We need a Turgo turbine with its generator for small mountain power stations. Operators keep asking us for one. Their stations stand unattended for weeks, the water carries sand after snowmelt, and the lines are weak, so the utility wants the set to hold its own voltage. The typical site has 110 m of net head and 300 l/s in summer. Winter leaves a fifth of that, and the set has to follow the flow. At full flow I want at least 220 kW at the terminals, 400 V three-phase, 50 Hz.

The pipe ends in a DN300 PN25 flange to EN 1092-1 and may see 16 bar. It can't stand a full shut-off in less than 12 s. Even so, when the grid drops out the speed has to stay under 140 % of rated, also with the station's 24 V battery dead. One person must be able to shut the water off by hand. If everything fails, the set must survive runaway. It has to fit on 4 m of floor along the shaft and 3.5 m across it, and weigh no more than 5 t in all, because of the access roads. The generator has to be IP21. A worn runner must come out without moving the generator or the pipe. Main valve, switch panel and any fencing on the foundation come from others.

We'd build about 40 sets a year, and works cost should stay under 110,000 euros each. You have our plate, welding, machining and winding shops. Outside we can get castings of all kinds, forgings, pressings, mouldings, gears, heat treatment, and the usual catalogue parts and electrics.

**Design reasoning**

**What 110 metres of water gives**

The water brings 9.81 × 110 × 300 = 324 kW. With 80 % in the turbine, an assumption, and 94 % in the generator, 243 kW reach the terminals. I rate the set a little higher: 267 kW at the shaft, 250 kW out.

The jet leaves at 0.97 × √(2 × 9.81 × 110) = 45 m/s, and 300 l/s makes it 92 mm thick. The load cases are 2550 N·m at rated speed, runaway at about 1800 rpm, 16 bar in the inlet, and loss of the grid at full flow.

**One jet at 1000 rpm**

The blades should move at a little under half the jet's speed, about 21 m/s, and the pitch circle should measure at least four jets. At 1500 rpm it would be 267 mm, only 2.9 jets. Two jets of 65 mm would fit, but they need two injectors, two drives and two deflectors, which the price aim rules out. At 750 rpm the generator's torque rises by a third. Its estimated 2.75 t would become 3.7 t and the set 5.2 t, over the limit.

So it is one jet, 1000 rpm, six poles and a pitch circle of 400 mm, 4.3 jets. Twenty blades take the jet at 22° to the runner's plane.

**A rotor that lifts out**

A runner overhung on the generator's shaft would save two bearings and the coupling. But it would have to be pulled off its shrink fit inside the wet casing. I put it between two bearings of its own, 730 mm apart, and split the casing near shaft height. With the hood off, the coupling's eight pins drawn back, eight M16 screws undone and the sensors' cables freed, the rotor lifts out with its housings.

The jet pushes across the shaft with 2550 / 0.2 = 12.8 kN. The shaft is 125 mm under the runner and 90 mm at the coupling, where the 81 mm left under the keyseat see 24 MPa in torsion. A 6320 ball bearing locates the shaft at the coupling end, and an NU320 roller bearing lets it grow at the other. Each housing hangs in a dry trough, behind a flinger in a drained chamber.

**Slow water, fast trip**

The pipe wants 12 s, but an unloaded runner speeds up within a second. A flywheel could bridge that: 267 kW falling to nothing in 12 s is 1.6 MJ, which between 100 and 140 % speed needs about 300 kg·m². That is a 1.5 m steel disc of about 1 t, and the set would pass 5 t.

Instead a deflector swings 42° into the jet, and the spear then shuts slowly, by its motor or by hand. Its blade is curved about its own shaft at a radius of 216 mm, so the water's push goes through the shaft and hardly turns it. I estimate 140 N·m of friction, drag and weight.

A spring does the work, so no power is needed. A trip that must never stick should have half as much again as the 140 N·m, 210 N·m, right to the end of its swing. Wire of 10 mm in 15 coils would leave only 170 there. So the spring has 10.5 mm wire in 14 coils of 70.5 mm mean diameter, which gives 25.2 N/mm. Cocked by 159 mm, it turns the lever with 344 N·m, and with 217 N·m at the end of the swing.

An electric push rod cocks it. On its arm of 50 mm the spring takes 6900 N, and friction, drag and weight up to 2800 N more. A rod of 6800 N would stall, so this one gives 10,000 N. That is only 3 % over the 9700 N needed, and the 140 N·m is an estimate. It must be measured before release; if it is higher, spring, rod and magnet must be stronger. The rod's rear eye hangs on a latch arm that only a 24 V magnet holds. When the current stops, the arm lets go, wherever the rod stands. The spring pulls on the magnet with 344 / 0.15 = 2300 N, and while the rod cocks it the pull may reach 484 / 0.15 = 3200 N. The magnet holds 3600 N.

The hand lever rises out of the trip's guard, so that it shows the deflector's place and can be worked by hand when the spring is slack. But it swings without warning. A guard of slotted sheet covers its whole swing, and is bolted on so that it comes off only for service.

**The spear and its drive**

The spear sets the flow through a 120 mm mouth, with 75 mm of stroke. Shut, it is held by 10.8 bar on the mouth's area less the rod's, 9350 mm², so opening takes 10 kN. A hydraulic cylinder manages that easily, but it needs a pump set and drifts when left alone. A Tr36×3 screw locks itself and stays put when power fails.

The motor turns at 910 rpm. Through 24:106 and 26:86 teeth the nut makes 62 rpm, the spear moves at 3.1 mm/s, and full travel takes 24 s. With 36 teeth on the motor it would take 16 s, but the 45 mm that 300 l/s may need would be shut in 10 s, too fast for the pipe. A slip clutch set at 54 N·m, or 20 kN on the spear and 27 kN at most, protects the seat.

A handwheel works on the intermediate shaft. For 10 kN the nut needs 27 N·m, which is 27 × 26/86 / 0.156 = 52 N at the rim, for 83 turns.

**A generator that holds the voltage**

An induction generator is cheaper, but it draws reactive power from a weak line. I take a synchronous one, 312 kVA at a power factor of 0.8, which is 451 A. Slip rings would need new brushes in a station nobody visits, so an exciter and rotating diodes feed the poles.

Six parallel paths of 17 mm² carry 4.4 A/mm². The stator's bore is 520 mm and the air gap 3 mm. Laminate wedges between the field coils and steel bars at their ends are there to hold the copper at runaway; their stress at 1800 rpm is still to be worked out. A fan on the shaft draws air through grilles and end shields and blows it out under cowls that open downward.

**What forty sets a year allow**

Casing, hood and generator frame are welded from laser- and flame-cut plate. That needs no tooling, and the seats are machined after welding. Awkward castings such as yoke, gear case, nozzle body and runner are cast from foam patterns, which need no draft. Bearing housings, covers and end shields are round and simple, so they are sand-cast and turned. Nozzle, spear tip and deflector are of hardened 420 stainless steel against the sand. The runner is cast in one piece in 304.

Bearings, seals, motor, push rod, damper, magnet, handwheel, pipe elbow, diodes, transformers, terminals and junction boxes are bought.

**Putting it together**

The welded casing goes on its stands and takes the deflector. The complete rotor is lowered in. Nozzle and spear go in from the pipe side, the inlet bend slides over the rod, and the spear gear winds itself onto the screw. Trip linkage, guards and hood follow.

In the generator the wound stator is pressed in from the exciter end, and the rotor comes in from the drive end before the shields close it. The set leaves the works as two units, the turbine on stands and the generator on timbers, and is coupled in line on site, under a guard that others set on the foundation.

**Against the brief**

- Output of 220 kW: 243 kW expected; to be tested.
- Following the flow: the spear holds any opening; efficiency at a fifth of the flow is to be tested.
- Holding the voltage: to be tested with the regulator.
- DN300 PN25 flange: met, with 16 holes of 30 mm on a 430 mm circle. At 16 bar the plain 12 mm pipe wall sees 20 MPa. The stress round the rod's hole in the bend has yet to be calculated; the welded bend is still to be pressure-tested.
- Shut-off in 12 s or more: not shown yet. The full stroke takes 24 s, but 300 l/s may need less than the full stroke. By the gap round the spear it may be only 45 mm. Even with the motor unloaded, at 1000 rpm and 3.4 mm/s, they take 45 / 3.4 = 13 s, only about a tenth over the limit, which is to be tested. If it falls short, the motor's pinion needs fewer teeth.
- Under 140 % speed without power: I estimate 116 to 122 %; to be tested.
- Shut-off by hand: met, about 52 N at the rim, and under 140 N even where the clutch slips.
- Runaway: to be tested by spinning both rotors.
- Floor: met, 3.3 m along the shaft and 3.1 m across.
- Mass: met by estimate, 4.3 t.
- IP21: the widest air opening is 10 mm, against 12.5 allowed; dripping water is to be tested.
- Runner change: met by the layout. The rotor lifts straight up, with 5 mm between the coupling's halves.
- Works cost: not costed; the sum against 110,000 euros must be done before the first series. One jet, welded plate, foam patterns and the bought elbow serve it.

One weak spot remains open. 304 wears faster in sand than a 13Cr-4Ni casting, so the runner is a wearing part. Either it changes to 13Cr-4Ni, or the buyer must agree to replace it more often; this is still to be settled with him.

design.py (build123d, millimetres) builds the pieces and their assembly, and ends with product, the parts list, where each made piece names the folder of its shop programs. Its other words: bodies: what moves as one, the first standing still; joins: how the copies of a body hold; joints: a tree, each at 0 in the pose drawn; stops: copies that meet at the end of a range; loops: pins that close a linkage; couples: gears, screws, belts and cables; followers: pushed along until they touch; springs: their two ends; order: each copy with the way it comes from, and how far; show: about six seconds of the product at work; yearly: how many are made in a year; spec: the ratings, loads, sizes and flows of such a product; drives: what moves each axis; tools: tool points with their payload; harnesses: wires and cables with their ends, holds and runs, cut to length; fills: oil, gas, sand, potting or vacuum in a vessel, not drawn. Part 1 of 10:

FILE: design.py
"""Horizontal single-jet Turgo turbine with its brushless synchronous generator.

110 m head, 0.31 m3/s, 1000 rpm, 250 kW at 400 V and 50 Hz. The set stands as it leaves the works: the turbine on
four stands, the generator behind it on timbers, each with its half of the pin coupling that joins them on site,
under a guard that stands on the foundation.
"""

from math import acos, asin, atan2, ceil, cos, degrees, pi, radians, sin, tan

from build123d import *


# ---- Stands and casing: x across the shaft, y along it, both from the middle of the hood; z from the floor
STAND_H, STAND_L, STAND_W, STAND_T = 345, 235, 215, 8
WEB_L, WEB_T, WEB_GAP = 230, 10, 155
BASE_X, BASE_Y, BASE_T = (-950, 690), (-515, 555), 45
BASE_TOP = STAND_H + BASE_T
CORNER_INSET, STAND_BOLT_OFFSET = 36, 42
CORNERS = [(x - sx * CORNER_INSET, y - sy * CORNER_INSET, sx, sy) for x, sx in zip(BASE_X, (-1, 1)) for y, sy in zip(BASE_Y, (-1, 1))]
STAND_BOLTS = [(x, y) for x, y, _, _ in CORNERS]
STANDS = [(x - sx * STAND_BOLT_OFFSET, y - sy * STAND_BOLT_OFFSET) for x, y, sx, sy in CORNERS]
WALL_T, FRONT_Y, REAR_Y, SIDE_X = 12, -448, 488, 625
END_FOOT_X, END_LEAN = -825, 19
DECK_TOP, DECK_T = 870, 20
DECK_UNDER = DECK_TOP - DECK_T
WALL_H = DECK_UNDER - BASE_TOP
END_TOP_X = END_FOOT_X + WALL_H * tan(radians(END_LEAN))
GUSSET_L, GUSSET_H, GUSSET_T, GUSSET_PITCH = 62, 90, 12, 310
GUSSET_XS = [515 - k * GUSSET_PITCH for k in range(5)]
SIDE_GUSSET_Y, COLLAR_GUSSET_OUT = -315, -47
ANCHOR_D, ANCHOR_INSET, ANCHOR_SIDE_Y = 22, 30, -160
ANCHORS = [(x - GUSSET_PITCH / 2, y) for x in GUSSET_XS[:-1] for y in (BASE_Y[0] + ANCHOR_INSET, BASE_Y[1] - ANCHOR_INSET)]
ANCHORS += [(x, ANCHOR_SIDE_Y) for x in (BASE_X[0] + ANCHOR_INSET, BASE_X[1] - ANCHOR_INSET)]
EARTH_AT = (-890, 300)
BAFFLE_X, BAFFLE_W, BAFFLE_T = -480, 175, 8
DECK_RIB, DECK_RIB_X = (140, 260, 16), 230
BOX_BRACKET, BOX_BRACKET_AT = (140, 140, 10), (-580, 60)
AXIS_Z = 880
TROUGH_R, TROUGH_T = 158, 8
DRAIN_D, DRAIN_AT, CHAMBER_R, CHAMBER_DRAIN_R, LIP_T = 20, 25, 95, 84, 12
TROUGH_DIP = degrees(asin((AXIS_Z - DECK_TOP) / (TROUGH_R - TROUGH_T)))
SEAL_RING_R, SEAL_RING_L = 165, 55
HOOD_R, HOOD_W, BAND_T, HOOD_SIDE_T = 460, 460, 8, 10
OPENING_X, OPENING_Y = 450, HOOD_W / 2 - HOOD_SIDE_T
SEAL_RING_END = OPENING_Y + SEAL_RING_L
HOOD_FLANGE_X, HOOD_FLANGE_Y, HOOD_FLANGE_T, GASKET_T = 510, 277, 20, 2
GASKET_SHEET = 2.5  # its bolts squeeze it by a fifth
RING_JOINTS, LIP_MOUTH = (DECK_TOP + GASKET_T - AXIS_Z, AXIS_Z - DECK_TOP), 122  # the seal rings part in the plane of the hood's joint, under the shaft's middle
HOOD_FOOT = DECK_TOP + GASKET_T + HOOD_FLANGE_T
BAND_RISE = degrees(asin((HOOD_FOOT - AXIS_Z) / (HOOD_R - BAND_T)))
HOOD_BOLT_X, HOOD_BOLT_Y, HOOD_BOLT_HOLE = 486, 255, 14
DOWEL_D, DOWEL_IN, IRON_DOWEL_HOLE, DOWEL_SLOT_L = 10, 15, 9.98, 12
HOOD_BOLTS = [(HOOD_BOLT_X, HOOD_BOLT_Y * k / 5) for k in range(-5, 6, 2)] + [(HOOD_BOLT_X - 90 * k, s * HOOD_BOLT_Y) for k in (1, 2, 3) for s in (-1, 1)]
LUG_T = 20

# ---- Turbine rotor: stations along the shaft from the middle of the hood toward the coupling
PRESS, SNUG, SLIP, SPIGOT = 0.03, 0.02, 0.06, 0.1  # on the diameter: interference, play of a push fit, running play, play of a centring
SHRINK, LIGHT_SHRINK, CORE_SHRINK = 0.08, 0.15, 0.2  # interference of steel hubs and of aluminium hubs, which go on warm, and of cores in their frames
BUSH_STRAIN = 0.0018  # interference of a bush, as a share of its diameter
FLINGER_SCREW, HUB_SCREW = (5, 10), (8, 16)  # set screws ISO 4026
FLINGER_BORE, SHAFT_D, JOURNAL_D, SEAL_LAND_D, SHAFT_END_D = 116, 115, 100, 95, 90
LIP_BORE, FINE_PITCH, CENTRE_HOLE = FLINGER_BORE + 2, 2, (24, 50)  # DIN 332 D M24 for eye bolt and puller
MAIN_BEARING = (JOURNAL_D, 215, 47)  # 6320 and NU320, clearance C3
MAIN_SEAT = MAIN_BEARING[1] + 0.04  # H7
ROLLERS, ROLLER_L, BEARING_PLAY = 12, 32, 0.05
BEARING_AT, HOUSING_R, HOUSING_L = 365, 138, 110
BEARING_HALF = MAIN_BEARING[2] / 2
FOOT_X, FOOT_H, FOOT_SOLE, FOOT_BLEND, FOOT_SINK, FOOT_BOLT_X, FOOT_BOLT_ZS = 203, 50, DECK_TOP - AXIS_Z, 6, 8, 182, (-26, 26)
PROBE_UP, PROBE_HOLE, PROBE_TAP_L, PROBE_HEAD_L = 25, (9, 92), 14, 25
NIPPLE_THREAD, NIPPLE_SEAT, NIPPLE_SINK, GREASE_WAY, GREASE_HOLE_D = 10, 20, 2, (8, 3), 8  # M10x1
COVER_CIRCLE, COVER_BOLTS, COVER_T, INNER_COVER_T, STUD_OUT = 240, 10, 20, 15, 20
COVER_REACH, COVER_WALL = HOUSING_L / 2 - BEARING_HALF, 11
GREASE_DRAIN, PIPE_PLUG_L, GREASE_DRAIN_R, NOSE_DRAIN_AT, CAP_SUMP_L = (12, 1.5), 10, 84, 50, 22  # M12x1.5
NOSE_R, NOSE_L, NOSE_FLAT, NOSE_FLAT_AT = 93, 95, 89, 26
NOSE_ROOM_R, NOSE_ROOM_L = 68, 75
INNER_SEAL, OUTER_SEAL = (SHAFT_D, 140, 12), (SEAL_LAND_D, 120, 12)  # DIN 3760
LOCKNUT, RUNNER_NUT, LOCK_THREAD_L = (JOURNAL_D, 130, 18), (125, 160, 21), 24  # KM20 and KM25
TAB_WASHERS = {60: (1.5, 8, 2.5), 100: (1.75, 12, 3.5), 125: (2, 14, 5)}  # DIN 5406 MB by bore: thickness, width and reach of the inner tab
SENSOR_BLOCK_AT, SENSOR_BLOCK, SENSOR_UP, SENSOR_SCREW_X, SENSOR_SCREW_Z = 62, (50, 32, 60), 20, 16, 8
SENSOR_L, SENSOR_GAP, SENSOR_TAP_L, SENSOR_WINDOW = 40, 1, 17, (14, 26)
PULSE_RING, PULSES, PULSE_SLOT = (186, 232, 8), 30, (11, 13)  # bore, outside, thickness; 500 Hz at rated speed
COUPLING_AT, COUPLING_R, COUPLING_T, COUPLING_HUB_R, COUPLING_L = 522, 161, 82, 97, 138
PIN_CIRCLE, PINS, PIN_D, PIN_BUSH_D = 250, 8, 20, 45
COUPLING_GAP, BUFFER_L, BUFFER_FLANGE_T = 5, 40, 42
COUPLING_STUB, PIN_COLLAR, PIN_TAIL = (16, 24), (30, BUFFER_FLANGE_T + COUPLING_GAP - BUFFER_L), 8
PIN_NUT_AT, PIN_CIRCLIP, CIRCLIP_GROOVE_W = BUFFER_FLANGE_T + COUPLING_GAP + COUPLING_T, (19, 25, 1.2), 1.3  # DIN 471
PITCH_D, RUNNER_R, BLADES, BLADE_EDGE = 400, 283, 20, 2
RUNNER_FACE, RUNNER_BORE, RUNNER_HUB_L = -97, 125, 160
RUNNER_HUB_R, RUNNER_RIM_L, PULLER_CIRCLE, PULLER_HOLE = 92, 62, 176, (16, 30)
RUNNER_HUB = [(106, 0), (106, 40), (RUNNER_HUB_R, 100), (RUNNER_HUB_R, RUNNER_HUB_L), (RUNNER_BORE / 2, RUNNER_HUB_L, -3), (RUNNER_BORE / 2, 0, -1)]
RUNNER_RIM = [(RUNNER_R - 21, 0), (RUNNER_R, 0), (RUNNER_R, RUNNER_RIM_L), (RUNNER_R - 14, RUNNER_RIM_L), (RUNNER_R - 21, 20, 100)]
# radius, lead of the inlet edge, depth along the shaft, hollow, trail of the outlet edge, thickness
BLADE_ROWS = [(78, -8, 85, 13, 6, 11), (135, 2, 118, 24, 14, 10), (195, 6, 132, 29, 22, 10), (245, -2, 112, 25, 20, 11), (273, -16, 92, 17, 14, 13)]
BLADE_TRIM = [(RUNNER_R + 10, RUNNER_RIM_L), (RUNNER_R - 13, RUNNER_RIM_L), (238, 125), (RUNNER_R + 10, 125)]  # turned off behind the rim
FLINGER_AT, FLINGER_R, FLINGER_HUB_R, FLINGER_L = 236, 88, 70, 22
# DIN 6885 keys: width, height, depth in the shaft, length
COUPLING_KEY, RUNNER_KEY, POLE_KEY, HUB_KEY = (25, 14, 9, 110), (32, 18, 11, 125), (36, 20, 12, 280), (32, 18, 11, 56)
SMALL_KEY, HANDWHEEL_KEY = (8, 7, 4, 22), (6, 6, 3.5, 28)
BEARING_TAB, RUNNER_TAB, CLUTCH_TAB, TAB_SLOT_AT = (14, 5, 4, 42), (16, 6, 5.5, 44), (10, 8, 3.5, 62), 14  # slots for tabs, sized like keys
KEY_EDGE, KEY_CORNER, HARD_CORNER = 0.4, 0.5, 0.8  # chamfer of the keys; radii in the keyways and other inside corners of hardened pieces

# ---- Injector: stations upstream along the jet from where it meets the runner; "up" and "out" (away from the coupling) across it
JET_ANGLE = 22
MOUTH_AT, MOUTH_D, NOZZLE_L, NOZZLE_ANGLE, SPEAR_ANGLE = 330, 120, 90, 80, 55
NOZZLE_R, NOZZLE_BORE_R, NOZZLE_FLANGE_T, NOZZLE_CIRCLE, NOZZLE_SCREWS = 150, 112, 20, 275, 12
NOZZLE_SEAT_W, NOZZLE_SPIGOT_R, NOZZLE_TAP_L, VANE, GUIDE_R = 2, 118, 20, (12, 72), 42
NOZZLE_RING, BODY_RING, RING_CORD, RING_GROOVE = 240, 350, 5, (6.5, 4)  # O-rings
FACET_AT, COLLAR_FACE, COLLAR_BORE, BEND_AT = 603, 631, 304, 657
BEND_SPIGOT_D, BEND_SPIGOT_L = 330, 4  # lines up the rod's two bushes
FLANGE_D, FLANGE_CIRCLE, FLANGE_HOLES, FLANGE_T, INLET_HOLE = 485, 430, 16, 34, 30  # EN 1092-1 DN300 PN25
INLET_FLANGE_T, FLANGE_SOCKET_D = 38, 328  # EN 1092-1 plate flange, bored 3 over the pipe
PIPE_D, PIPE_T, PIPE_SETBACK, BUTT_LAND, BUTT_ANGLE = 325, 12, 10, 2, 30
ELBOW_AT, ELBOW_R, ELBOW_ANGLE, INLET_L = 900, 457, 45, 440
GAUGE_AT, GAUGE_TOP, GAUGE_BOSS_D, GAUGE_HOLE_D, PLUG_THREAD = 820, 192, 50, 40, (20, 1.5)
ROD_TUBE_D, ROD_TUBE_T, ROD_TUBE_FROM, ROD_HOLE_D = 140, 10, 250, 56
RIB_T, RIB_EYE, RIB_EYE_D = 16, (132, 184), 36
BOX_AT, YOKE_AT, YOKE_FLANGE_R, YOKE_FLANGE_T, YOKE_CIRCLE, YOKE_BOLTS = 1557, 1595, 162, 25, 280, 6
BOX_HUB_L, PACKING, GLAND_GAP, GLAND_T, GLAND_STUD_X, GLAND_STUD_OUT = 60, (50, 70, 30), 8, 14, 55, 38
BOX_TAP_L, GLAND_R, WIPER = 26, 72, (50, 60, 7)
ROD_D, ROD_THREAD, ROD_STUB, ROD_PILOT, ROD_BUSH = 50, 36, 44, 12, (50, 60, 50)
ROD_NECK, ROD_SCREW, ROD_SCREW_AT = (33, 14), (8, 10), 8  # a set screw bears on the neck behind each thread
ROD_SOCKET, ROD_WAY_D = ROD_STUB + 3 * FINE_PITCH, ROD_D + 4
SPEAR_L, SPEAR_R, SPEAR_NECK_R, GUIDE_AT = 265, 76, 32, 565
GUIDE_BUSH_IN, GUIDE_RING, GUIDE_GROOVE_W = 7, (54, 63, 2), 2.15  # a ring keeps the wet bush in; groove to DIN 472
BODY_FLANGE, BODY_L, BODY_GUIDE = [station - MOUTH_AT - NOZZLE_L for station in (COLLAR_FACE, BEND_AT, GUIDE_AT)]
BODY_WAIST = [(NOZZLE_R, 32), (131, 45, 10), (146, BODY_FLANGE - 36), ((COLLAR_BORE - SPIGOT) / 2, BODY_FLANGE - 30)]
BODY_END, BODY_BUSH = BODY_L + BEND_SPIGOT_L, BODY_GUIDE + GUIDE_BUSH_IN
BODY_WATERWAY = [(PIPE_D / 2 - PIPE_T, BODY_END), (133, BODY_FLANGE - 10, 60), (NOZZLE_BORE_R, 6)]
STROKE, OPENING = 75, 15
SPEAR_AT = MOUTH_AT - MOUTH_D / 2 / tan(radians(SPEAR_ANGLE / 2)) + OPENING
ROD_AT, STRIKER_AT, SCREW_AT, SCREW_END = SPEAR_AT + SPEAR_L - ROD_PILOT, 1705, 1756, 2000
ROD_L, PACKING_AT = SCREW_AT - ROD_AT, BOX_AT - BOX_HUB_L + ROD_BUSH[2]
SCREW_D, SCREW_PITCH = 36, 3  # Tr36x3, self-locking
SCREW_L, SCREW_HEAD, SCREW_HEXAGON = SCREW_END - SCREW_AT, (54, 58), (55, 40)  # diameter and length; flats and where they start
SCREW_NIPPLE_L, SCREW_GREASE_WAY, SCREW_FEED = 10, (5, 34), (4, 28)  # diameter and depth from the end: the cross hole never leaves the nut
OPEN_STOP, OPEN_STOP_R, SCREW_WAY_D = SCREW_AT + SCREW_HEAD[1] + STROKE - OPENING - YOKE_AT, 42, 44  # the face in the yoke that the screw's head meets
STRIKER_STUB, STRIKER_FLATS, SLOT_SPARE = 18, (13, 12), 3
STRIKER_D, STRIKER_TIP_D = 16, 10
STRIKER_SEAT = -3  # the floor of its socket, beyond the rod's axis
YOKE_DRAIN_AT, YOKE_DRAIN_SEAT = 262, (12, 1)
PAD_UP, PAD_W, NECK_AT, NECK_R, NECK_CIRCLE = 101, 64, 1850, 72, 118
SCALE_T, SCALE_TICKS, TICK_FROM, TICK_L = 2, 10, 11, (14, 8)  # a tick at each tenth of the stroke
SWITCH_UP = PAD_UP + SCALE_T
YOKE_NECK, YOKE_L, PAD_FROM, NECK_TAP_L, SWITCH_TAP_L = NECK_AT - YOKE_AT, 320, YOKE_FLANGE_T + 12, 20, 12
SWITCH, SWITCH_FOOT_T, SWITCH_SCREW_X, PLUNGER_UP, PLUNGER_OUT, PLUNGER_PUSH = (28, 52, 40), 5, 22, 32, 6, 2
SWITCH_REACH = STRIKER_TIP_D / 2 + PLUNGER_OUT - PLUNGER_PUSH + SWITCH[2] / 2
SWITCH_ATS = (STRIKER_AT - OPENING - SWITCH_REACH, STRIKER_AT - OPENING + STROKE + SWITCH_REACH)
FEELER_AT, FEELER_D, TRANSDUCER_AT, TRANSDUCER_OUT, TRANSDUCER = 1680, 6, 1765, 82, (20, 140)  # position feedback, behind the yoke
TRANSDUCER_FOOT, TRANSDUCER_HOLES = (46, 60, 4), [(y, z) for y in (-16, 16) for z in (92, 128)]

# ---- Spear gear: depths from the gear case's face on the yoke
CASE_AT, CASE_L, CASE_W, CASE_TOP, CASE_BOTTOM, CASE_WALL, LID_T = YOKE_AT + YOKE_L, 115, 240, 366, -162, 8, 22
LAY_UP, MOTOR_UP, MOTOR_PAD_L = 140, 270, 35
FIRST_STAGE, SECOND_STAGE, BACKLASH = (2, 24, 106), (2.5, 26, 86), 0.15  # module, pinion, wheel
NUT_BEARING, LAY_BEARING, LAY_SEAL = (50, 90, 20), (25, 52, 15), (24, 35, 7)  # 7210 B and 6205
BOSS_IN, BOSS_OUT, FIRST_AT, FIRST_W, SECOND_AT, SECOND_W = 27, 107, 31, 24, 67, 36
NUT_D, LAY_D, LAY_END_D, MOTOR_SHAFT_D, MOTOR_JOURNAL_D = 60, 30, 18, 24, 30
NUT_SEAL, NUT_LANDS, NUT_COLLAR, NUT_RELIEF, LAY_FLOAT = (48, 62, 8), (17, 12), (68, 3), (38, 27), 0.5  # DIN 3760
CLUTCH_PLATE, CLUTCH_LINING, CLUTCH_WEB, CLUTCH_ROOM_D = (NUT_D + 1, 120, 5), (70, 120, 2), 12, 170  # slips at 54 N m, which is 20 kN on the spear
DISC_SPRING, CLUTCH_NUT = (61, 120, 2.7, 3.5), (NUT_D, 80, 11)  # bore, outside, thickness, fitted height; KM12
LINING_ATS = (SECOND_AT - CLUTCH_LINING[2], SECOND_AT + CLUTCH_WEB)
CLUTCH_PLATE_ATS = (LINING_ATS[0] - CLUTCH_PLATE[2], LINING_ATS[1] + CLUTCH_LINING[2])
DISC_SPRING_AT = CLUTCH_PLATE_ATS[1] + CLUTCH_PLATE[2]
OIL_LEVEL, OIL_PLUG_ZS = 45, (35, 92)  # both wheels dip
LID_SCREWS = [(s * x, y) for x, y in ((62, -130), (107, 70), (107, 240), (55, 352)) for s in (-1, 1)]
LID_DOWELS, LID_JACKS = [(34, CASE_BOTTOM + 20), (0, CASE_TOP - 14)], [(-34, CASE_BOTTOM + 20), (28, CASE_TOP - 14)]
LID_TAP_L, LID_SINK, FILLER = 18, 10, (-28, 45)
CASE_FLOOR, CASE_BOSS_D, NUT_WAY_D, LAY_RELIEF, PINION_WAY_D, MOTOR_RECESS, NECK_SINK = 18, 22, 76, (44, 2), 90, 6, 12
MOTOR_FLANGE_D, MOTOR_SPIGOT_D, MOTOR_CIRCLE, MOTOR_FLANGE_T, MOTOR_L = 200, 130, 165, 10, 275  # IEC 90 B5
HANDWHEEL_AT, HANDWHEEL_R, HANDWHEEL_RIM, HANDWHEEL_HUB_L, HANDWHEEL_DISH = 145, 168, 24, 78, 94
HANDWHEEL_KEY_AT = HANDWHEEL_AT + HANDWHEEL_HUB_L - 20
SCREW_CAP, CAP_ROOM = (54, 38), (38, 24)
CAP_FLANGE, CAP_CIRCLE, CAP_SHIM = (130, 10), 110, 0.5
CAP_VENT_D = 10
CAP_SPIGOT_L = CASE_L + LID_T + CAP_SHIM - BOSS_OUT - NUT_BEARING[2]
MOTOR_SHAFT_L, MOTOR_KEY_AT, MOTOR_CENTRE, PINION_HUB_D = 50, 25, (8, 19), 40  # IEC 60072: 24 x 50 from the flange's face; centre hole DIN 332 D M8
PINION_AT, PINION_END = MOTOR_PAD_L + FIRST_AT - 1, MOTOR_PAD_L + FIRST_AT + FIRST_W + 1

# ---- Jet deflector: a blade concentric with its shaft, so that the lever works only against friction, drag and weight: 140 N m
DEFLECTOR_PIVOT, DEFLECTOR_R, DEFLECTOR_T, DEFLECTOR_W, DEFLECTOR_ARC = (355, -145), 216, 14, 112, (-24, 22)
DEFLECTOR_SHAFT_D, DEFLECTOR_PLAY, DEFLECTOR_BUSH, DEFLECTOR_HUB_L = 45, 0.12, (45, 55, 40), 56
DEFLECTOR_HUB_D, DEFLECTOR_ARM_T, CROSS_PIN_D, CROSS_PIN_AT = 70, 16, 10, 92
SLEEVE_OUT, SLEEVE_L, SLEEVE_D, SLEEVE_SEAL, STAY_OUT = 113, 200, 76, (45, 55, 7), 130
DEFLECTOR_BOSS_L = DEFLECTOR_BUSH[2] + 2 * SLEEVE_SEAL[2]
LEVER_OUT, LEVER_T, LEVER_LEAN, LEVER_L, SWING = 314, 20, 29, 420, 42
CRANK_R, TRIP_R, LINK_T, LINK_PIN_D, POST_D, POST_PIN_D = 100, 57, 10, 16, 40, 25
CRANK_HUB_D, STOP_W, STOP_L, HORN_W = SLEEVE_D - 2, 16, 50, 18
DEFLECTOR_SHAFT_ENDS = (-SLEEVE_OUT - DEFLECTOR_BOSS_L - 3, LEVER_OUT + LEVER_T + 6)
LEVER_HUB_D, LEVER_HUB_L, LEVER_BOSS_D, WELD_PLAY = 50, 120, 82, 0.4
LEVER_BUSH, PIN_STUB, PIN_HEAD, POST_TAP_L = (30, 36, LEVER_T), (12, 16), (22, 8), 24
POST_ON_ELBOW = 27  # degrees round the elbow
LEVER_PIVOT = (ELBOW_AT + ELBOW_R * sin(radians(POST_ON_ELBOW)), -ELBOW_R * (1 - cos(radians(POST_ON_ELBOW))))
TRIP_PIN = (LEVER_PIVOT[0] - TRIP_R * sin(radians(LEVER_LEAN)), LEVER_PIVOT[1] + TRIP_R * cos(radians(LEVER_LEAN)))
TRIP_PIVOT, TRIP_OUT, TRIP_EYE_W = (1420, TRIP_PIN[1]), 250, 20
TRIP_ARM_FACE = TRIP_OUT - TRIP_EYE_W / 2 - 1 - LEVER_OUT  # from the lever's inner face
LINK_SPAN = Vector(LEVER_PIVOT) - Vector(DEFLECTOR_PIVOT)
# The actuator's rear eye hangs on the latch arm, which only the magnet holds: the trip is free wherever the rod stands
LATCH_PIVOT = (TRIP_PIVOT[0] + LEVER_PIVOT[0] - TRIP_PIN[0], LEVER_PIVOT[1])
LATCH_OUT, LATCH_CRANK, LATCH_HUB_L, LATCH_EYE_D, LATCH_POST_MITRE = TRIP_OUT + TRIP_EYE_W / 2 + 1, 60, 60, 48, 45
LATCH_POST_FOOT = ROD_TUBE_D / 2 / cos(radians(LATCH_POST_MITRE)) + LATCH_PIVOT[1] * tan(radians(LATCH_POST_MITRE))
ACTUATOR_STUB, ACTUATOR_PIN_HEAD = (16, 18), (32, 8)
TRIP_STROKE = 42  # 40.5 lay the plate on the magnet; the plate's spring takes the rest, and as much again
BACK_SWING, BACK_HORN_W = 2, 12  # the actuator's end switch stops it so far short of the crank's back stop
TAIL_W, SPRING_R, MAGNET_R = 36, 100, 150  # the lever's tail hangs straight down when cocked
STRUT_ON_PIPE, STRUT_OUT, STRUT_TUBE, STRUT_ROD_D, STRUT_COLLAR, SPRING_AT = 300, 284, (55, 230), 14, (84, 12), 126  # once tripped, the collar winds back until the spring is slack
TRIP_SPRING = (10.5, 81, 14, 375, 216)  # wire, outside, coils, free and cocked length: 344 N m on the lever, and 217 when tripped
MAGNET, MAGNET_PLATE_T, MAGNET_TAP, MAGNET_BRACKET = (100, 43), 16, (10, 17), (90, 12)  # 3600 N, against 2300 from the spring
PLATE_SCREW, PLATE_STUB, PLATE_SCREW_HEAD = (10, 60), (8, 13), (16, 7)  # ISO 7379
PLATE_GAP, PLATE_FLOAT, PLATE_HOLE_D = PLATE_SCREW[1] - TAIL_W, 9, 10.5
PLATE_SPRING = (2, 18, 4, 28, PLATE_GAP)  # 40 N, and 130 at the end of the plate's float
MAGNET_BACK, TRIP_SENSOR_R, TRIP_SENSOR_L = PLATE_GAP + MAGNET_PLATE_T + MAGNET[1], 85, 80
BRACKET_OUT, BRACKET_T = 185, 10
TIE_MARGIN, TIE_TAB = 5, [(1212, 80), (1200, 116, 8), (1060, 116, 8), (1060, 80)]

# ---- Guards over the trip, behind the bend: places are (station, up), depths run inward from their outer face
GUARD_OUT, GUARD_T, GUARD_BEND_R, GUARD_PLAY = 358, 2, 2, 6  # lever, link and actuator stay 25 short of the edges that they move toward (ISO 13854)
GUARD_CORNER, GUARD_DEPTH = GUARD_BEND_R + GUARD_T, GUARD_OUT - BRACKET_OUT - BRACKET_T
GUARD_ENDS, GUARD_TOP, GUARD_BOTTOM, LINK_WAY_UP = (990, 1528), 75, -390, 3
GUARD_LOW_CORNERS = [(GUARD_ENDS[0], -170), (1370, GUARD_BOTTOM), (1470, GUARD_BOTTOM), (GUARD_ENDS[1], -185)]
LEVER_WAY_END, ACTUATOR_WAY, ACTUATOR_WAY_DEPTH, GLAND_NOTCH, GLAND_NOTCH_UP = 1178, (1128, 1236), 66, (76, 45), -90
GUARD_POSTS, GUARD_POST_D, GUARD_TAP_L, GUARD_HOLE_D = [(1008, -15), (1010, -160), (1470, -325), (1510, 55)], 16, 16, 10
CRANK_GUARD, CRANK_GUARD_LAP, LINK_NOTCH = ((258, 470), (-197, 22)), 80, (-61, -5)
GUARD_BRACKET_T, GUARD_BRACKET_UPS, GUARD_BRACKET_DEPTH, CRANK_GUARD_BOLTS = 8, (-188, 14), 46, [(-165, 63), (-105, 63)]  # the bolts as (up, depth)
LINK_GUARD, LINK_GUARD_UP, LINK_GUARD_W, LINK_GUARD_DEPTH, LINK_GUARD_LAP = (130, 650), 96, 98, 60, 38  # along and across the link, from the deflector's shaft
LEVER_GUARD, LEVER_GUARD_DEPTH = [(1236, 76), (1236, 410), (935, 410), (830, 305), (998, 76)], 52  # round the hand lever's whole swing, just over the trip guard's roof
LEVER_GUARD_LAP, LEVER_GUARD_BOLTS = [(1028, 76), (1028, 48, 6), (1190, 48), (1190, -45, 8), (1236, -45, 8)], [(1038, 60), (1213, 60), (1213, -30)]
LEVER_GUARD_SLOTS, LEVER_GUARD_SLOT_W = [(215, 300), (315, 400)], 8  # from the lever's pivot; no finger reaches the lever through them

# ---- Generator: stations from the face of its drive-end plate; heights from its shaft
GEN_AT, GEN_TURN, GEN_SHAFT_H, TIMBER = (-425, 1285), 4, 500, (1240, 70, 80)
TIMBER_ZS, TIMBER_SHIFT = (145, 1130), -15
GEN_L, GEN_HALF_W, GEN_TOP, GEN_ROOF_HALF, GEN_EAVES = 1275, 465, 458, 240, 150
END_PLATE_T, SKIN_T, RAIL_W, RAIL_T, RING_T = 30, 5, 150, 30, 25
GEN_BOTTOM, SKIN_L, RAIL_X = RAIL_T - GEN_SHAFT_H, GEN_L - 2 * END_PLATE_T, 455
SIDE_TOP = GEN_EAVES - SKIN_T * cos(atan2(GEN_TOP - GEN_EAVES, GEN_HALF_W - GEN_ROOF_HALF))
LIFT_HOLE, LIFT_HOLE_D, ROOF_BEND_R = (378, 370), 54, 8
RAIL_HOLE_D, RAIL_HOLES, RAIL_EARTH = 28, [(45, side * (GEN_L - 500) / 2) for side in (-1, 1)], (45, 0)  # foundation bolts M24
SHIELD_R, SHIELD_T, SHIELD_SPIGOT_D, SHIELD_CIRCLE, SHIELD_BOLTS = 423, 22, 760, 808, 8
SHIELD_BOSS_R, SHIELD_BOSS_H, CAP_L = 220, 40, 35
SHIELD_SPIGOT_L, SHIELD_HUB, SHIELD_EYE, SHIELD_EYES_APART = 10, SHIELD_BOSS_H - HOUSING_L, (12, 24), 20
SHIELD_NIPPLE = [(0, 188)]
SHIELD_NIPPLE_L, GREASE_DRILLING_Z = 18, 30
HUB_PROBE_R, HUB_PROBE_Z, HUB_PROBE_L, HUB_PROBE_SEAT = 140, -26, 27, 20  # under the bearing, where it is loaded
VENTS, VENT_RS, VENT_ARC, VENT_CORNER = 4, (244, 340), 60, 8
SCREEN_RS, SCREEN_ARC, SCREEN_T, SCREEN_SLOTS, SCREEN_SLOT_W = (230, 370), 72, 2, 25, 6
SCREEN_SCREW_RS, SCREEN_SCREW_ANGLE = (241, 358), 33
CAP_R, CAP_NOSE_R = 165, 105
GEN_BEARING_AT = HOUSING_L / 2 - SHIELD_BOSS_H
GRILLE, GRILLE_T, GRILLE_ZS, GRILLE_UP = (400, 380), 2, (540, 955), -65
GRILLE_SCREWS = [(x, y) for x in (-160, 0, 160) for y in (-178, 178)]
COWL_L, COWL_R, COWL_TOP, COWL_BOTTOM, COWL_T = 270, 100, 142, -220, 3
CORE_AT, CORE_L, STATOR_D, STATOR_BORE, AIR_GAP, SLOTS, SLOT = 380, 360, 740, 520, 3, 72, (12, 47)
SLOT_MOUTH, TOOTH_TIP, WEDGE_T, CLAMP_RING, CORE_BAR, CORE_BARS = 4, 1.5, 2.5, (630, 736, 10), (30, 8), 6
SLOT_TOP, CORE_BAR_R = TOOTH_TIP + WEDGE_T, CLAMP_RING[1] / 2 - CORE_BAR[1]
LINER_T, LINER_OUT, WRAP_T, POLE_END_T, COLLAR_T, BINDING_T, SEPARATOR_T = 0.5, 5, 1, 6, 3, 3, 1  # class F insulation
FLAP_STEP, FLAP_SHORT = LINER_T + 0.1, 2  # one flap of a liner lies under the other, and each ends short of the far wall
WIRES_FROM = SLOT_TOP + FLAP_STEP + 2 * LINER_T
HEAD_FLARE, STATOR_BINDING, ARMATURE_OVERHANG, ARMATURE_BINDING_W = (6, 26), (20, 50), (6, 22), 14
LAYER_FLARE, HEAD_CORNER, LAYER_LINK_ANGLES = 8, 8, (95, 130, 165)
OVERHANG, WINDING_PROBE, WINDING_PROBE_R, WINDING_PROBE_ANGLES = (20, 100), (10, 60, 3), 309, (20, 40, 60)  # one in each phase
HEATER, HEATER_AT, HEATER_HOLES, HEATER_FOOT_T = (50, 424, 35), 895, 400, 2  # under the rear grilles
TRANSFORMER_AT, TRANSFORMER_HOLES, TRANSFORMER_H, TRANSFORMER_PITCH = 1030, (122, 110), 145, 10
RING_ZS = (CORE_AT + 10, CORE_AT + CORE_L - 5 - RING_T)
REAR_SEAT_D, RING_LEAD, CORE_LEAD, CORE_STOP, CORE_STOPS = STATOR_D + 2, 2, 5, (40, 20, 25), 4  # the core is tight only for the last 30 of its way
STOP_NOTCH_R, STOP_NOTCH_PLAY = CLAMP_RING[1] / 2 - 12, 1  # the stops key the clamp ring against the torque of a short circuit
LEAD_SLOT, MAIN_LEAD_Y, EDGE_T = (130, 36), -215, 2
POLES, POLE_W, SHOE_W, POLE_ROOT, SHOE_UNDER, ROTOR_BORE, FIELD_COIL = 6, 110, 190, 125, 216, 140, (25, 63)
COIL_FOOT, COIL_FLANK = SHOE_UNDER - COLLAR_T - FIELD_COIL[1], POLE_W / 2 + WRAP_T + FIELD_COIL[0]
DAMPER_D, DAMPER_PITCH, DAMPER_RING = 10, 6, (468, 512, 8)
COIL_BAR_D, COIL_BAR_PITCH, COIL_BEVEL, SCREW_SLEEVE = 14, 26, (6, 10), (9, 13, 44)
POLE_HUB_R, COIL_WEDGE, COIL_WEDGE_L, WEDGE_TAP_L, SHOULDER_SHEETS = 140, (185, 215), 80, 22, 2
WELD_NUT = (8, 14, 6.5)  # DIN 928, behind the frame's skin
FAN_AT, FAN_L, FAN_R, FAN_HUB_R, FAN_BORE = 130, 90, 330, 88, 125
AIR_GUIDE_AT, AIR_GUIDE_BORE, OUTLET_SLOT, OUTLET_GRID = FAN_AT + FAN_L + 5, STATOR_BORE + 10, (135, 10), (16, 150, 12, 2)
GROMMET, GROMMET_AT = (4, 12, 18, 2), (410, -60)  # bore, waist, rim, thickness of the rim
EXCITER_AT, EXCITER_L, ARMATURE_D, ARMATURE_BORE, EXCITER_GAP, EXCITER_D = 1060, 90, 280, 120, 1.5, 420
ARMATURE_SLOTS, ARMATURE_SLOT, EXCITER_POLES, EXCITER_POLE_W, EXCITER_SHOE, EXCITER_COIL = 24, (10, 28), 8, 44, 151, (15, 29)
EXCITER_CREEP, CARRIER_WINDOW, CARRIER_WINDOW_AT = 2, (130, 70, 15), 55
CARRIER_CIRCLE, CARRIER_T, CARRIER_L, CARRIER_TAP_L, FIELD_LEAD_R = 350, 15, GEN_L - EXCITER_AT, 26, 92
CARRIER_BORE, CARRIER_SPIGOT_L = 312, 6  # keeps the exciter's air gap even
RECTIFIER_AT, RECTIFIER_BORE, RECTIFIER_T, DIODE_R, DIODE, DIODE_HOLES, DIODE_FOOT = 965, 130, 14, 112, (20, 93, 30), 80, 6  # module 20
LEAD_RING_AT, LEAD_RING, LEAD_RING_HOLE = 850, (ROTOR_BORE + 0.3, 210, 8), 8
RECTIFIER_HUB, RECTIFIER_RIM, VARISTOR, VARISTOR_HOLES = (82, 50), (132, 142, 30), (14, 56, 20), 44
TERMINAL_BOX, TERMINAL_BOX_DROP, BOX_WALL, BOX_FLOOR, BOX_LID_T = (400, 480, 150), 40, 7, 12, 3
BOX_LID_SCREWS = [(x, y - TERMINAL_BOX_DROP) for x in (-189, 189) for y in (-229, 0, 229)]
BAR, BAR_XS, BAR_SCREW_YS, BAR_LEAD_Y, BAR_TAP_Y = (40, 250, 10), (-135, -70, -5, 60), (15, 45), 82, -10  # U, V, W, N
BAR_END, CT, CT_AT, CT_UNDER, CT_PLAY, CT_TAB, CT_TAB_Z, CT_PITCH = -150, (60, 30, 68), -42, 20, 1, (14, 10, 6), 14, 14  # CT window on a bar 40x10
BAR_BOARD_AT, BAR_BOARD, BAR_BOARD_SCREW_X, BAR_BOARD_SEAT, BAR_TAP_L = (-37.5, 30), (300, 60, 30), 135, 13.5, 19
BAR_BOARD_SINK_D = 18
GLAND_D, CONTROL_GLAND_D, GLAND_PLAY, GLAND_Z, CONTROL_GLAND_XS = 40, 20, 0.3, 55, (115, 155)
AVR_AT, AVR, AVR_HOLES, AVR_Z, AVR_TAP_L = (133, -115), (90, 220, 1.6), (39, 104), 22, 11
AVR_INPUT, AVR_OUTPUT = [[(x, 103), (x - 7.5, 103)] for x in (-12.5, 19.5)]  # the pins of its terminals
AVR_FLASH, AVR_TRIM, AVR_SENSE, AVR_DROOP = [[(x, -104), (x + 5, -104)] for x in (-28, -13, 4, 21)]
AVR_FUSE, AVR_FUSE_PITCH, AVR_FUSE_HOLE = (-30, 92), 22.5, 2.7  # the first pin of its fuse holder, whose fixing hole lies midway to the second
AVR_TRIMMERS, TRIMMER_TURNS, TRIMMER_SCREW = [(-20, -80), (22, -80), (33, -48.5)], (180, 0, -90), (1, -1.1)  # volts, droop, knee; the screw of a 3296W from its first pin
TRIMMER_GUIDE, GUIDE_OVER_BOARD, GUIDE_THREAD, GUIDE_NUT, TRIMMER_PLUG = (6, 16, 128), 13, (1.5, 22), (20, 5), (8, 14, 3)  # M16x1.5
PARTITION_X, PARTITION_YS, PARTITION_FOOT, PARTITION_H, PARTITION_SCREWS = 86, (-255, -3), 30, 137, [(68, -240), (68, -45)]
STRIP_ATS, STRIP_W, STRIP_H, STRIP_WAYS, STRIP_PITCH, STRIP_FOOT, STRIP_FOOT_T = [(138, 80), (168, 80)], 22, 18, 20, 5, 10, 2
BOX_EARTH_Z, BOX_LID_TAP_L, BOX_LID_Z = AVR_Z + 8, 16, TERMINAL_BOX[2] + GASKET_T
BOX_EARTH, LEAD_WAY, LUG_PALM, LUG_REACH, LUG_BARREL = (-165, -225), (410, 16), 5, 35, 30
LID_EARTH, STRAP_BOSS, RAIL_STRAP = (50, -225), (-185, 35, 18), (45, -230)
FUSE_HOLDER, FUSE_FOOT_T, FUSE_AT = (18, 22, 45), 2, -20
CHOCK, CHOCK_AT = (80, 110), (15, -10)

# ---- Wiring of turbine and spear drive
SENSOR_CABLE, SWITCH_CABLE, ACTUATOR_CABLE, MOTOR_CABLE, HEATER_CABLE, WINDING_CABLE = 4, 5.6, 8, 10, 6, 3  # outside diameters
CLIP_W, CLIP_T, CLIP_REACH, CLIP_TAP_L, HOLD_PITCH = 12, 1, 7, 14, 150  # DIN 3016; clips and ties stand at most so far apart
DECK_RUN_STARTS, DECK_RUN_XS, DECK_RUN_ENDS, SENSOR_CABLE_Y, CABLE_BEND = (-235, -360, -360), (-621, -595, -595), (-170, -130, 275), -432, 90  # speed, front and rear thermometer
CASE_CLIP_YS, CASE_CLIP_Z, CASE_CLIP_PAD, ACTUATOR_CLIP_AT, PLATE_GROMMET_AT = (120, -25), 55, (36, 10), (1400, -160), (1487, -66)
BOW_UPS, BOW_END, NOSE_CLIP_ANGLE, NOSE_CLIP_AT = (20, -130), 1840, 145, 62
OUTLET_L, OUTLET_WALL, PROBE_SOCKET = 8, 1.5, (6.5, 7)  # the sleeve in which a unit's own cable leaves it; socket M8 to IEC 61076-2-104
JUNCTION_AT, JUNCTION, SENSOR_BOX_L, JUNCTION_LID_H, JUNCTION_WALL = (1591, -70), (122, 220, 60), 122, 30, 4
JUNCTION_CORNER, JUNCTION_FIXING, JUNCTION_TAP_L, JUNCTION_LID_SEAT = 8, (25, 22), 12, 8  # the fixing screws as insets from the sides and ends
JUNCTION_WAYS, SENSOR_WAYS, TERMINAL, TERMINAL_ENTRY, ENTRY_HOLE = 27, 12, (28, 6, 32), 16, (4, 2)  # spring terminals
TERMINAL_RAIL, RAIL_BOSS_H, RAIL_SCREW_OUT = (15, 1), 10, 10  # TS 15 to EN 60715
WIRE_GLANDS = {SENSOR_CABLE: (12, 15, 19), SWITCH_CABLE: (12, 15, 19), ACTUATOR_CABLE: (16, 20, 22), MOTOR_CABLE: (20, 24, 24)}  # EN 62444 by cable: thread, flats, height
WIRE_GLAND_THREAD_L, WIRE_GLAND_NUT_T, GLAND_PITCH, SITE_GLAND_ATS, SENSOR_SITE_GLAND_Y = 10, 5, 1.5, [(-30, 22), (0, 42), (30, 22)], -30
# For each cable: the box's side by which it enters, its first terminal from the top, its number of terminals, and its diameter
JUNCTION_ENTRIES = {"shut": (-1, 1, 2, SWITCH_CABLE), "open": (-1, 5, 2, SWITCH_CABLE), "position": (-1, 8, 4, SWITCH_CABLE), "latch": (1, 12, 3, SENSOR_CABLE),
                    "actuator": (1, 15, 5, ACTUATOR_CABLE), "magnet": (1, 21, 2, SENSOR_CABLE), "motor": (-1, 24, 4, MOTOR_CABLE)}
SENSOR_ENTRIES = {"front": (1, 1, 4, SENSOR_CABLE), "rear": (-1, 5, 4, SENSOR_CABLE), "speed": (1, 9, 3, SENSOR_CABLE)}
TRIP_BUTTON, BUTTON_NECK, BUTTON_CONTACT, BUTTON_TERMINALS = [(28, 10), (20, 18), (40, 30)], (22, 16), (30, 40, 30), (-1, 20, 2)  # 22 mm device

MOTOR_BOX, MOTOR_BOX_AT, MOTOR_BOX_LID_T, MOTOR_BOARD, MOTOR_STUD_PITCH, MOTOR_STUD_YS = (90, 90, 36), (86, -90), 3, (68, 30, 12), 16, (12, 26)

# ---- Wiring of the generator
MAIN_LEAD_D, MAIN_LEAD_PITCH, MAIN_LEAD_BEND, MAIN_LEAD_ANGLES, MAIN_LEAD_UP = 22.5, 28, 62, (-17, -25, -33, -41), 70  # U, V, W, N leave the coil ends so far from their root
CLEAT_L, CLEAT_T, CLEAT_BASE_W, CLEAT_CAP_W, CLEAT_SCREW_Y, CLEAT_FOOT_X, CLEAT_TAP_L, CLEAT_BORE_D = 152, 25, 39, 20, 66, 30, 17, MAIN_LEAD_D - 0.5
MAIN_LUG, STRAP_LUG, STRAP_LUG_L = (38, 29), (30, 21), 60  # palm and barrel across, for 240 and 120 mm2
LACING_D, LACING_BEND, POWER_LACING, SIGNAL_LACING, MAIN_LACING, FAN_LACING, FLOOR_LACING = 8, 16, (383, 30), (408, 94), (383, -80), (425, -56), (55, -420, 942)
PLATE_CLIP_R, PLATE_CLIP_ANGLES = 410, range(-76, 5, 20)
BOX_OPENING, BOND_AT = ((-150, 130), (66, 150)), (-175, -180)
TIE_POST, TIE_POST_STUD, SUPPORT_POSTS, FLOOR_POST = (10, 60), (5, 10), [(100, 50), (27.5, 30), (-102.5, 30)], (98, 158)
TIE_SLOT, TIE_SLOT_PITCH, PARTITION_TIE_YS, PARTITION_TIE_UPS = (8, 3), 9, (-215, -120, -25), (88, 116)  # the upper row is for the panel's cables
STRIP_ROW_X, EXCITER_STRIP_R, EXCITER_STRIP_WAYS, EXCITER_POST_ANGLE = 6, 221, 2, -7
DIODE_STUD_PITCH, DIODE_STUD, DIODE_SPACER, DIODE_TAP_L = 23, (10, 2), (5.3, 10, 7), 10
PLUS_RING, MINUS_RING, BUS_RING_T, BUS_TAB_W, LEAD_GROMMET = (176, 198), (256, 278), 2, 12, (6.5, 12, 16, 2)  # 22 mm2 for 50 A

WASHER, THICK_WASHER, CONICAL_WASHER = (13, 37, 3), (13, 30, 6), (13, 29, 3)  # ISO 7093, DIN 7349, and DIN 6796 pressed flat; M12
PINION_WASHER, SUPPORT_WASHER, PIN_WASHER = (9, 28, 3), (8.4, 16, 1.6), (21, 37, 3)  # ISO 7094 M8, ISO 7089 M8 and M20
DRAFT = tan(radians(1.2))  # of sand castings
EDGE_BREAK = 0.5  # on the cut edges of plates that a hand meets
COARSE = {4: 0.7, 5: 0.8, 6: 1, 8: 1.25, 10: 1.5, 12: 1.75, 16: 2, 20: 2.5, 24: 3}  # ISO 261 pitches
CLEARANCE, COUNTERBORE = {4: 4.3, 5: 5.5, 6: 6.6, 8: 9, 10: 11, 12: 13.5, 16: 17.5, 20: 22}, {8: 15, 10: 18, 16: 26}  # ISO 273 medium, DIN 974


# ---------------------------------------------------------------- Features that many pieces share

UP_FROM = (Align.CENTER, Align.CENTER, Align.MIN)


def polar(r, angle):
    return r * cos(radians(angle)), r * sin(radians(angle))


def circle_of(d, count, start=None):
    """Places on a bolt circle, astride the centre lines unless a start angle is given."""
    return [polar(d / 2, (180 / count if start is None else start) + k * 360 / count) for k in range(count)]


def outline(points, plane=Plane.XY):
    """A closed sketch through points; a third number rounds that corner, or chamfers it if it is negative."""
    with BuildSketch(plane) as sketch:
        Polygon(*[p[:2] for p in points], align=None)
        for x, y, size in (p for p in points if any(p[2:])):
            (fillet if size > 0 else chamfer)(sketch.vertices().sort_by_distance((x, y, 0))[0], abs(size))
    return sketch.sketch


def sector(inner, outer, start, end, corner=0):
    """A sketch of part of a ring, between two angles."""
    with BuildSketch() as sketch:
        with BuildLine():
            arcs = [CenterArc((0, 0), r, start, end - start) for r in (inner, outer)]
            Line(arcs[0] @ 0, arcs[1] @ 0)
            Line(arcs[0] @ 1, arcs[1] @ 1)
        make_face()
        if corner:
            fillet(sketch.vertices(), corner)
    return sketch.sketch


def slot_pattern(count, wide, inner, outer):
    with BuildSketch() as sketch:
        with PolarLocations((inner + outer) / 2, count):
            Rectangle(outer - inner, wide)
    return sketch.sketch


def turned(*points, mode=Mode.ADD):
    """Revolves a half section of (radius, z) points about Z."""
    revolve(outline(points, Plane.XZ), Axis.Z, mode=mode)


def stepped(start, *steps, lead=1):
    """A shaft along Z from start, in steps of (diameter, end), with a lead-in at both ends."""
    points, z = [], start
    for d, end in steps:
        points += [(d / 2, z), (d / 2, end)]
        z = end
    first, last = points[0][0], points[-1][0]
    turned((0, start), (first - lead, start), (first, start + lead), *points[1:-1], (last, z - lead), (last - lead, z), (0, z))


def shoulder(thin, thick, z, way, root, pitch=0):
    """Points of a half section from the thin radius to the thick one; way leads from the shoulder to the thin side."""
    if pitch:
        relief = thin - 0.8 * pitch
        return [(thin, z + way * 2.8 * pitch), (relief, z + way * 2 * pitch), (relief, z), (thick, z, -0.5)]
    if thick - thin < 2:
        return [(thin, z), (thick, z - way * 2)]
    return [(thin, z, root), (thick, z, -1)] if thick - thin > 4 else [(thin, z, min(root, 0.8)), (thick, z, -0.5)]


def shouldered(start, *steps, lead=2, root=2):
    """A shaft along Z in steps of (diameter, end), or (diameter, end, pitch) for a thread with its relief; each shoulder has a lead-in and a root radius."""
    points = [(0, start), (steps[0][0] / 2, start, -lead)]
    for (d, z, *pitch), (next_d, _, *next_pitch) in zip(steps, steps[1:]):
        points += shoulder(d / 2, next_d / 2, z, -1, root, *pitch) if d < next_d else shoulder(next_d / 2, d / 2, z, 1, root, *next_pitch)[::-1]
    turned(*points, (steps[-1][0] / 2, steps[-1][1], -lead), (0, steps[-1][1]))


def rounds(places, d, start, end, plane=Plane.XY, mode=Mode.ADD):
    """Cylinders at places on a plane, from start to end along its normal."""
    with Locations(*[plane.location * Pos(x, y, min(start, end)) for x, y in places]):
        Cylinder(d / 2, abs(end - start), align=UP_FROM, mode=mode)


def holes(places, d, start, end, plane=Plane.XY):
    rounds(places, d, start, end, plane, Mode.SUBTRACT)


def seat(places, d, mouth, floor, lead=1, corner=0):
    """Bores along Z from their mouth to their floor, with a lead-in."""
    inward = lead if floor > mouth else -lead
    with BuildPart(mode=Mode.PRIVATE) as bore:
        turned((0, mouth), (d / 2 + lead, mouth), (d / 2, mouth + inward), (d / 2, floor, corner), (0, floor))
    with Locations(*places):
        add(bore.part, mode=Mode.SUBTRACT)


def break_rims(plate):
    """Breaks the outline of a plate on both its sides."""
    chamfer([edge for side in plate.faces().filter_by(Plane.XY) for edge in side.outer_wire().edges()], EDGE_BREAK)


def dowel_slot(dowels):
    """Takes the second of two dowels, and points at the first: their distance may stray, but the piece can't turn."""
    span = Vector(dowels[1]) - Vector(dowels[0])
    with BuildSketch() as sketch:
        with Locations(dowels[1]):
            SlotOverall(DOWEL_SLOT_L, DOWEL_D + SNUG, rotation=degrees(atan2(span.Y, span.X)))
    return sketch.sketch


def hexagon(flats, start, end, mode=Mode.ADD):
    with BuildSketch(Plane.XY.offset(start)) as sketch:
        RegularPolygon(flats / 2, 6, major_radius=False)
    extrude(sketch.sketch, end - start, mode=mode)


def block(xs, ys, zs, mode=Mode.ADD):
    with Locations((min(xs), min(ys), min(zs))):
        Box(*(abs(b - a) for a, b in (xs, ys, zs)), align=Align.MIN, mode=mode)


def both(size):
    return -size / 2, size / 2


def fold_plane(start, end):
    """X runs along a web's edge, and Y away from the web."""
    return Plane(start, x_dir=Vector(end) - Vector(start), z_dir=(0, 0, 1))


def folded(web, flanges):
    """Sheet on z = 0, with flanges (start, end, rim) folded up from edges of its web, taken clockwise; a rim's points are (along the edge, z)."""
    extrude(outline(web), GUARD_T)
    for start, end, rim in flanges:
        edge, long = fold_plane(start, end), rim[-1][0]
        extrude(edge * (Plane.YZ * Pos(0, GUARD_CORNER) * sector(GUARD_BEND_R, GUARD_CORNER, -90, 0)), long, dir=edge.x_dir)
        extrude(edge * outline([(0, GUARD_CORNER), *rim, (long, GUARD_CORNER)], Plane.XZ.offset(-GUARD_BEND_R)), GUARD_T, dir=edge.y_dir)


def bent_strip(path, start, end):
    """Sheet that stands along Z and bends left at each corner of its outer side."""
    lefts = [fold_plane(a, b).y_dir for a, b in zip(path, path[1:])]
    inner = [tuple(Vector(point) + (a + b) * GUARD_T / (1 + a.dot(b)))[:2] for point, a, b in zip(path, lefts[:1] + lefts, lefts + lefts[-1:])]
    sides = [[side[0], *[(*point, r) for point in side[1:-1]], side[-1]] for side, r in ((path, GUARD_CORNER), (inner[::-1], GUARD_BEND_R))]
    extrude(outline(sides[0] + sides[1], Plane.XY.offset(start)), end - start)


CENTRE = [(0, 0)]
COVER_HOLES, INJECTOR_HOLES = circle_of(COVER_CIRCLE, COVER_BOLTS, 0), circle_of(FLANGE_CIRCLE, FLANGE_HOLES, 0)
FROM_ABOVE = Plane.ZX  # places are (z, x), depths run along Y


def key_outline(key, x, z):
    with BuildSketch(Plane.YZ.offset(x)) as sketch:
        with Locations((0, z)):
            SlotOverall(key[3], key[0], rotation=90)
    return sketch.sketch


def keyseat(key, d, z, corner=0):
    """The seat of a key in a shaft of diameter d, on its +X side, centred at z."""
    with BuildPart(mode=Mode.PRIVATE) as slot:
        extrude(key_outline(key, d / 2 - key[2], z), key[1])
        if corner:
            fillet(slot.edges().group_by(Axis.X)[0], corner)
    add(slot.part, mode=Mode.SUBTRACT)


def keyway_reach(key, d):
    return d / 2 + key[1] - key[2] + 0.3


def keyway_outline(key, d, corner=0):
    half, reach = key[0] / 2, keyway_reach(key, d)
    return outline([(0, -half), (reach, -half, corner), (reach, half, corner), (0, half)])


def keyway(key, d, start, end, corner=0):
    extrude(Pos(0, 0, start) * keyway_outline(key, d, corner), end - start, mode=Mode.SUBTRACT)


def gear_outline(module, teeth):
    """Involute teeth of 20 degrees, one of them on +X."""
    pitch = module * teeth / 2
    base, tip, root = pitch * cos(radians(20)), pitch + module, pitch - 1.25 * module
    low = max(base, root + 0.2 * module)

    def half(r):
        roll = acos(min(base / r, 1))
        return degrees((pi * module / 2 - BACKLASH) / (2 * pitch) + tan(radians(20)) - radians(20) - tan(roll) + roll)

    with BuildSketch() as sketch:
        with BuildLine(mode=Mode.PRIVATE) as tooth:
            for side in (-1, 1):
                ThreePointArc(*[polar(r, side * half(r)) for r in (low, pitch, tip)])
                Line(polar(low, side * half(low)), polar(root, side * half(low)))
            CenterArc((0, 0), tip, -half(tip), 2 * half(tip))
            CenterArc((0, 0), root, half(low), 360 / teeth - 2 * half(low))
        make_face([place * edge for place in PolarLocations(0, teeth) for edge in tooth.edges()])
    return sketch.sketch


# ---------------------------------------------------------------- Where the modules stand; in each, Z is its axis and Y is up

SHAFT = Pos(0, 0, AXIS_Z) * Rot(90, 0, 0)
ABOUT_FACE = Rot(0, 180, 0)
SHAFT_ENDS = (SHAFT, SHAFT * ABOUT_FACE)
JET = Plane((0, -RUNNER_FACE, AXIS_Z - PITCH_D / 2), x_dir=(*polar(1, JET_ANGLE + 90), 0), z_dir=(*polar(1, JET_ANGLE), 0)).location
ELBOW_END = Pos(0, -ELBOW_R, 0) * Rot(ELBOW_ANGLE, 0, 0) * Pos(0, ELBOW_R, 0)
GEN = Pos(*GEN_AT, GEN_SHAFT_H + TIMBER[1]) * Rot(0, 0, GEN_TURN + 180) * Rot(90, 0, 0)


def jet(station, up=0, out=0):
    return JET * Pos(out, up, station)


def across(pivot, out):
    """A place beside the jet with Z pointing out and X downstream."""
    return jet(*pivot, out) * Rot(0, 90, 0)


def facet_x(y, station):
    """Where the slanted inlet wall, at that station of the jet, crosses y."""
    return (station - (y + RUNNER_FACE) * sin(radians(JET_ANGLE))) / cos(radians(JET_ANGLE))


def facet_y(x, station):
    return (station - x * cos(radians(JET_ANGLE))) / sin(radians(JET_ANGLE)) - RUNNER_FACE


FACET_INSIDE = FACET_AT - WALL_T
CREASE_Y = facet_y(SIDE_X - WALL_T, FACET_INSIDE)
REAR_WALL = SHAFT * Pos(0, 0, -REAR_Y)
SLEEVE_IN_WALL = Plane(REAR_WALL.inverse() * across(DEFLECTOR_PIVOT, SLEEVE_OUT))
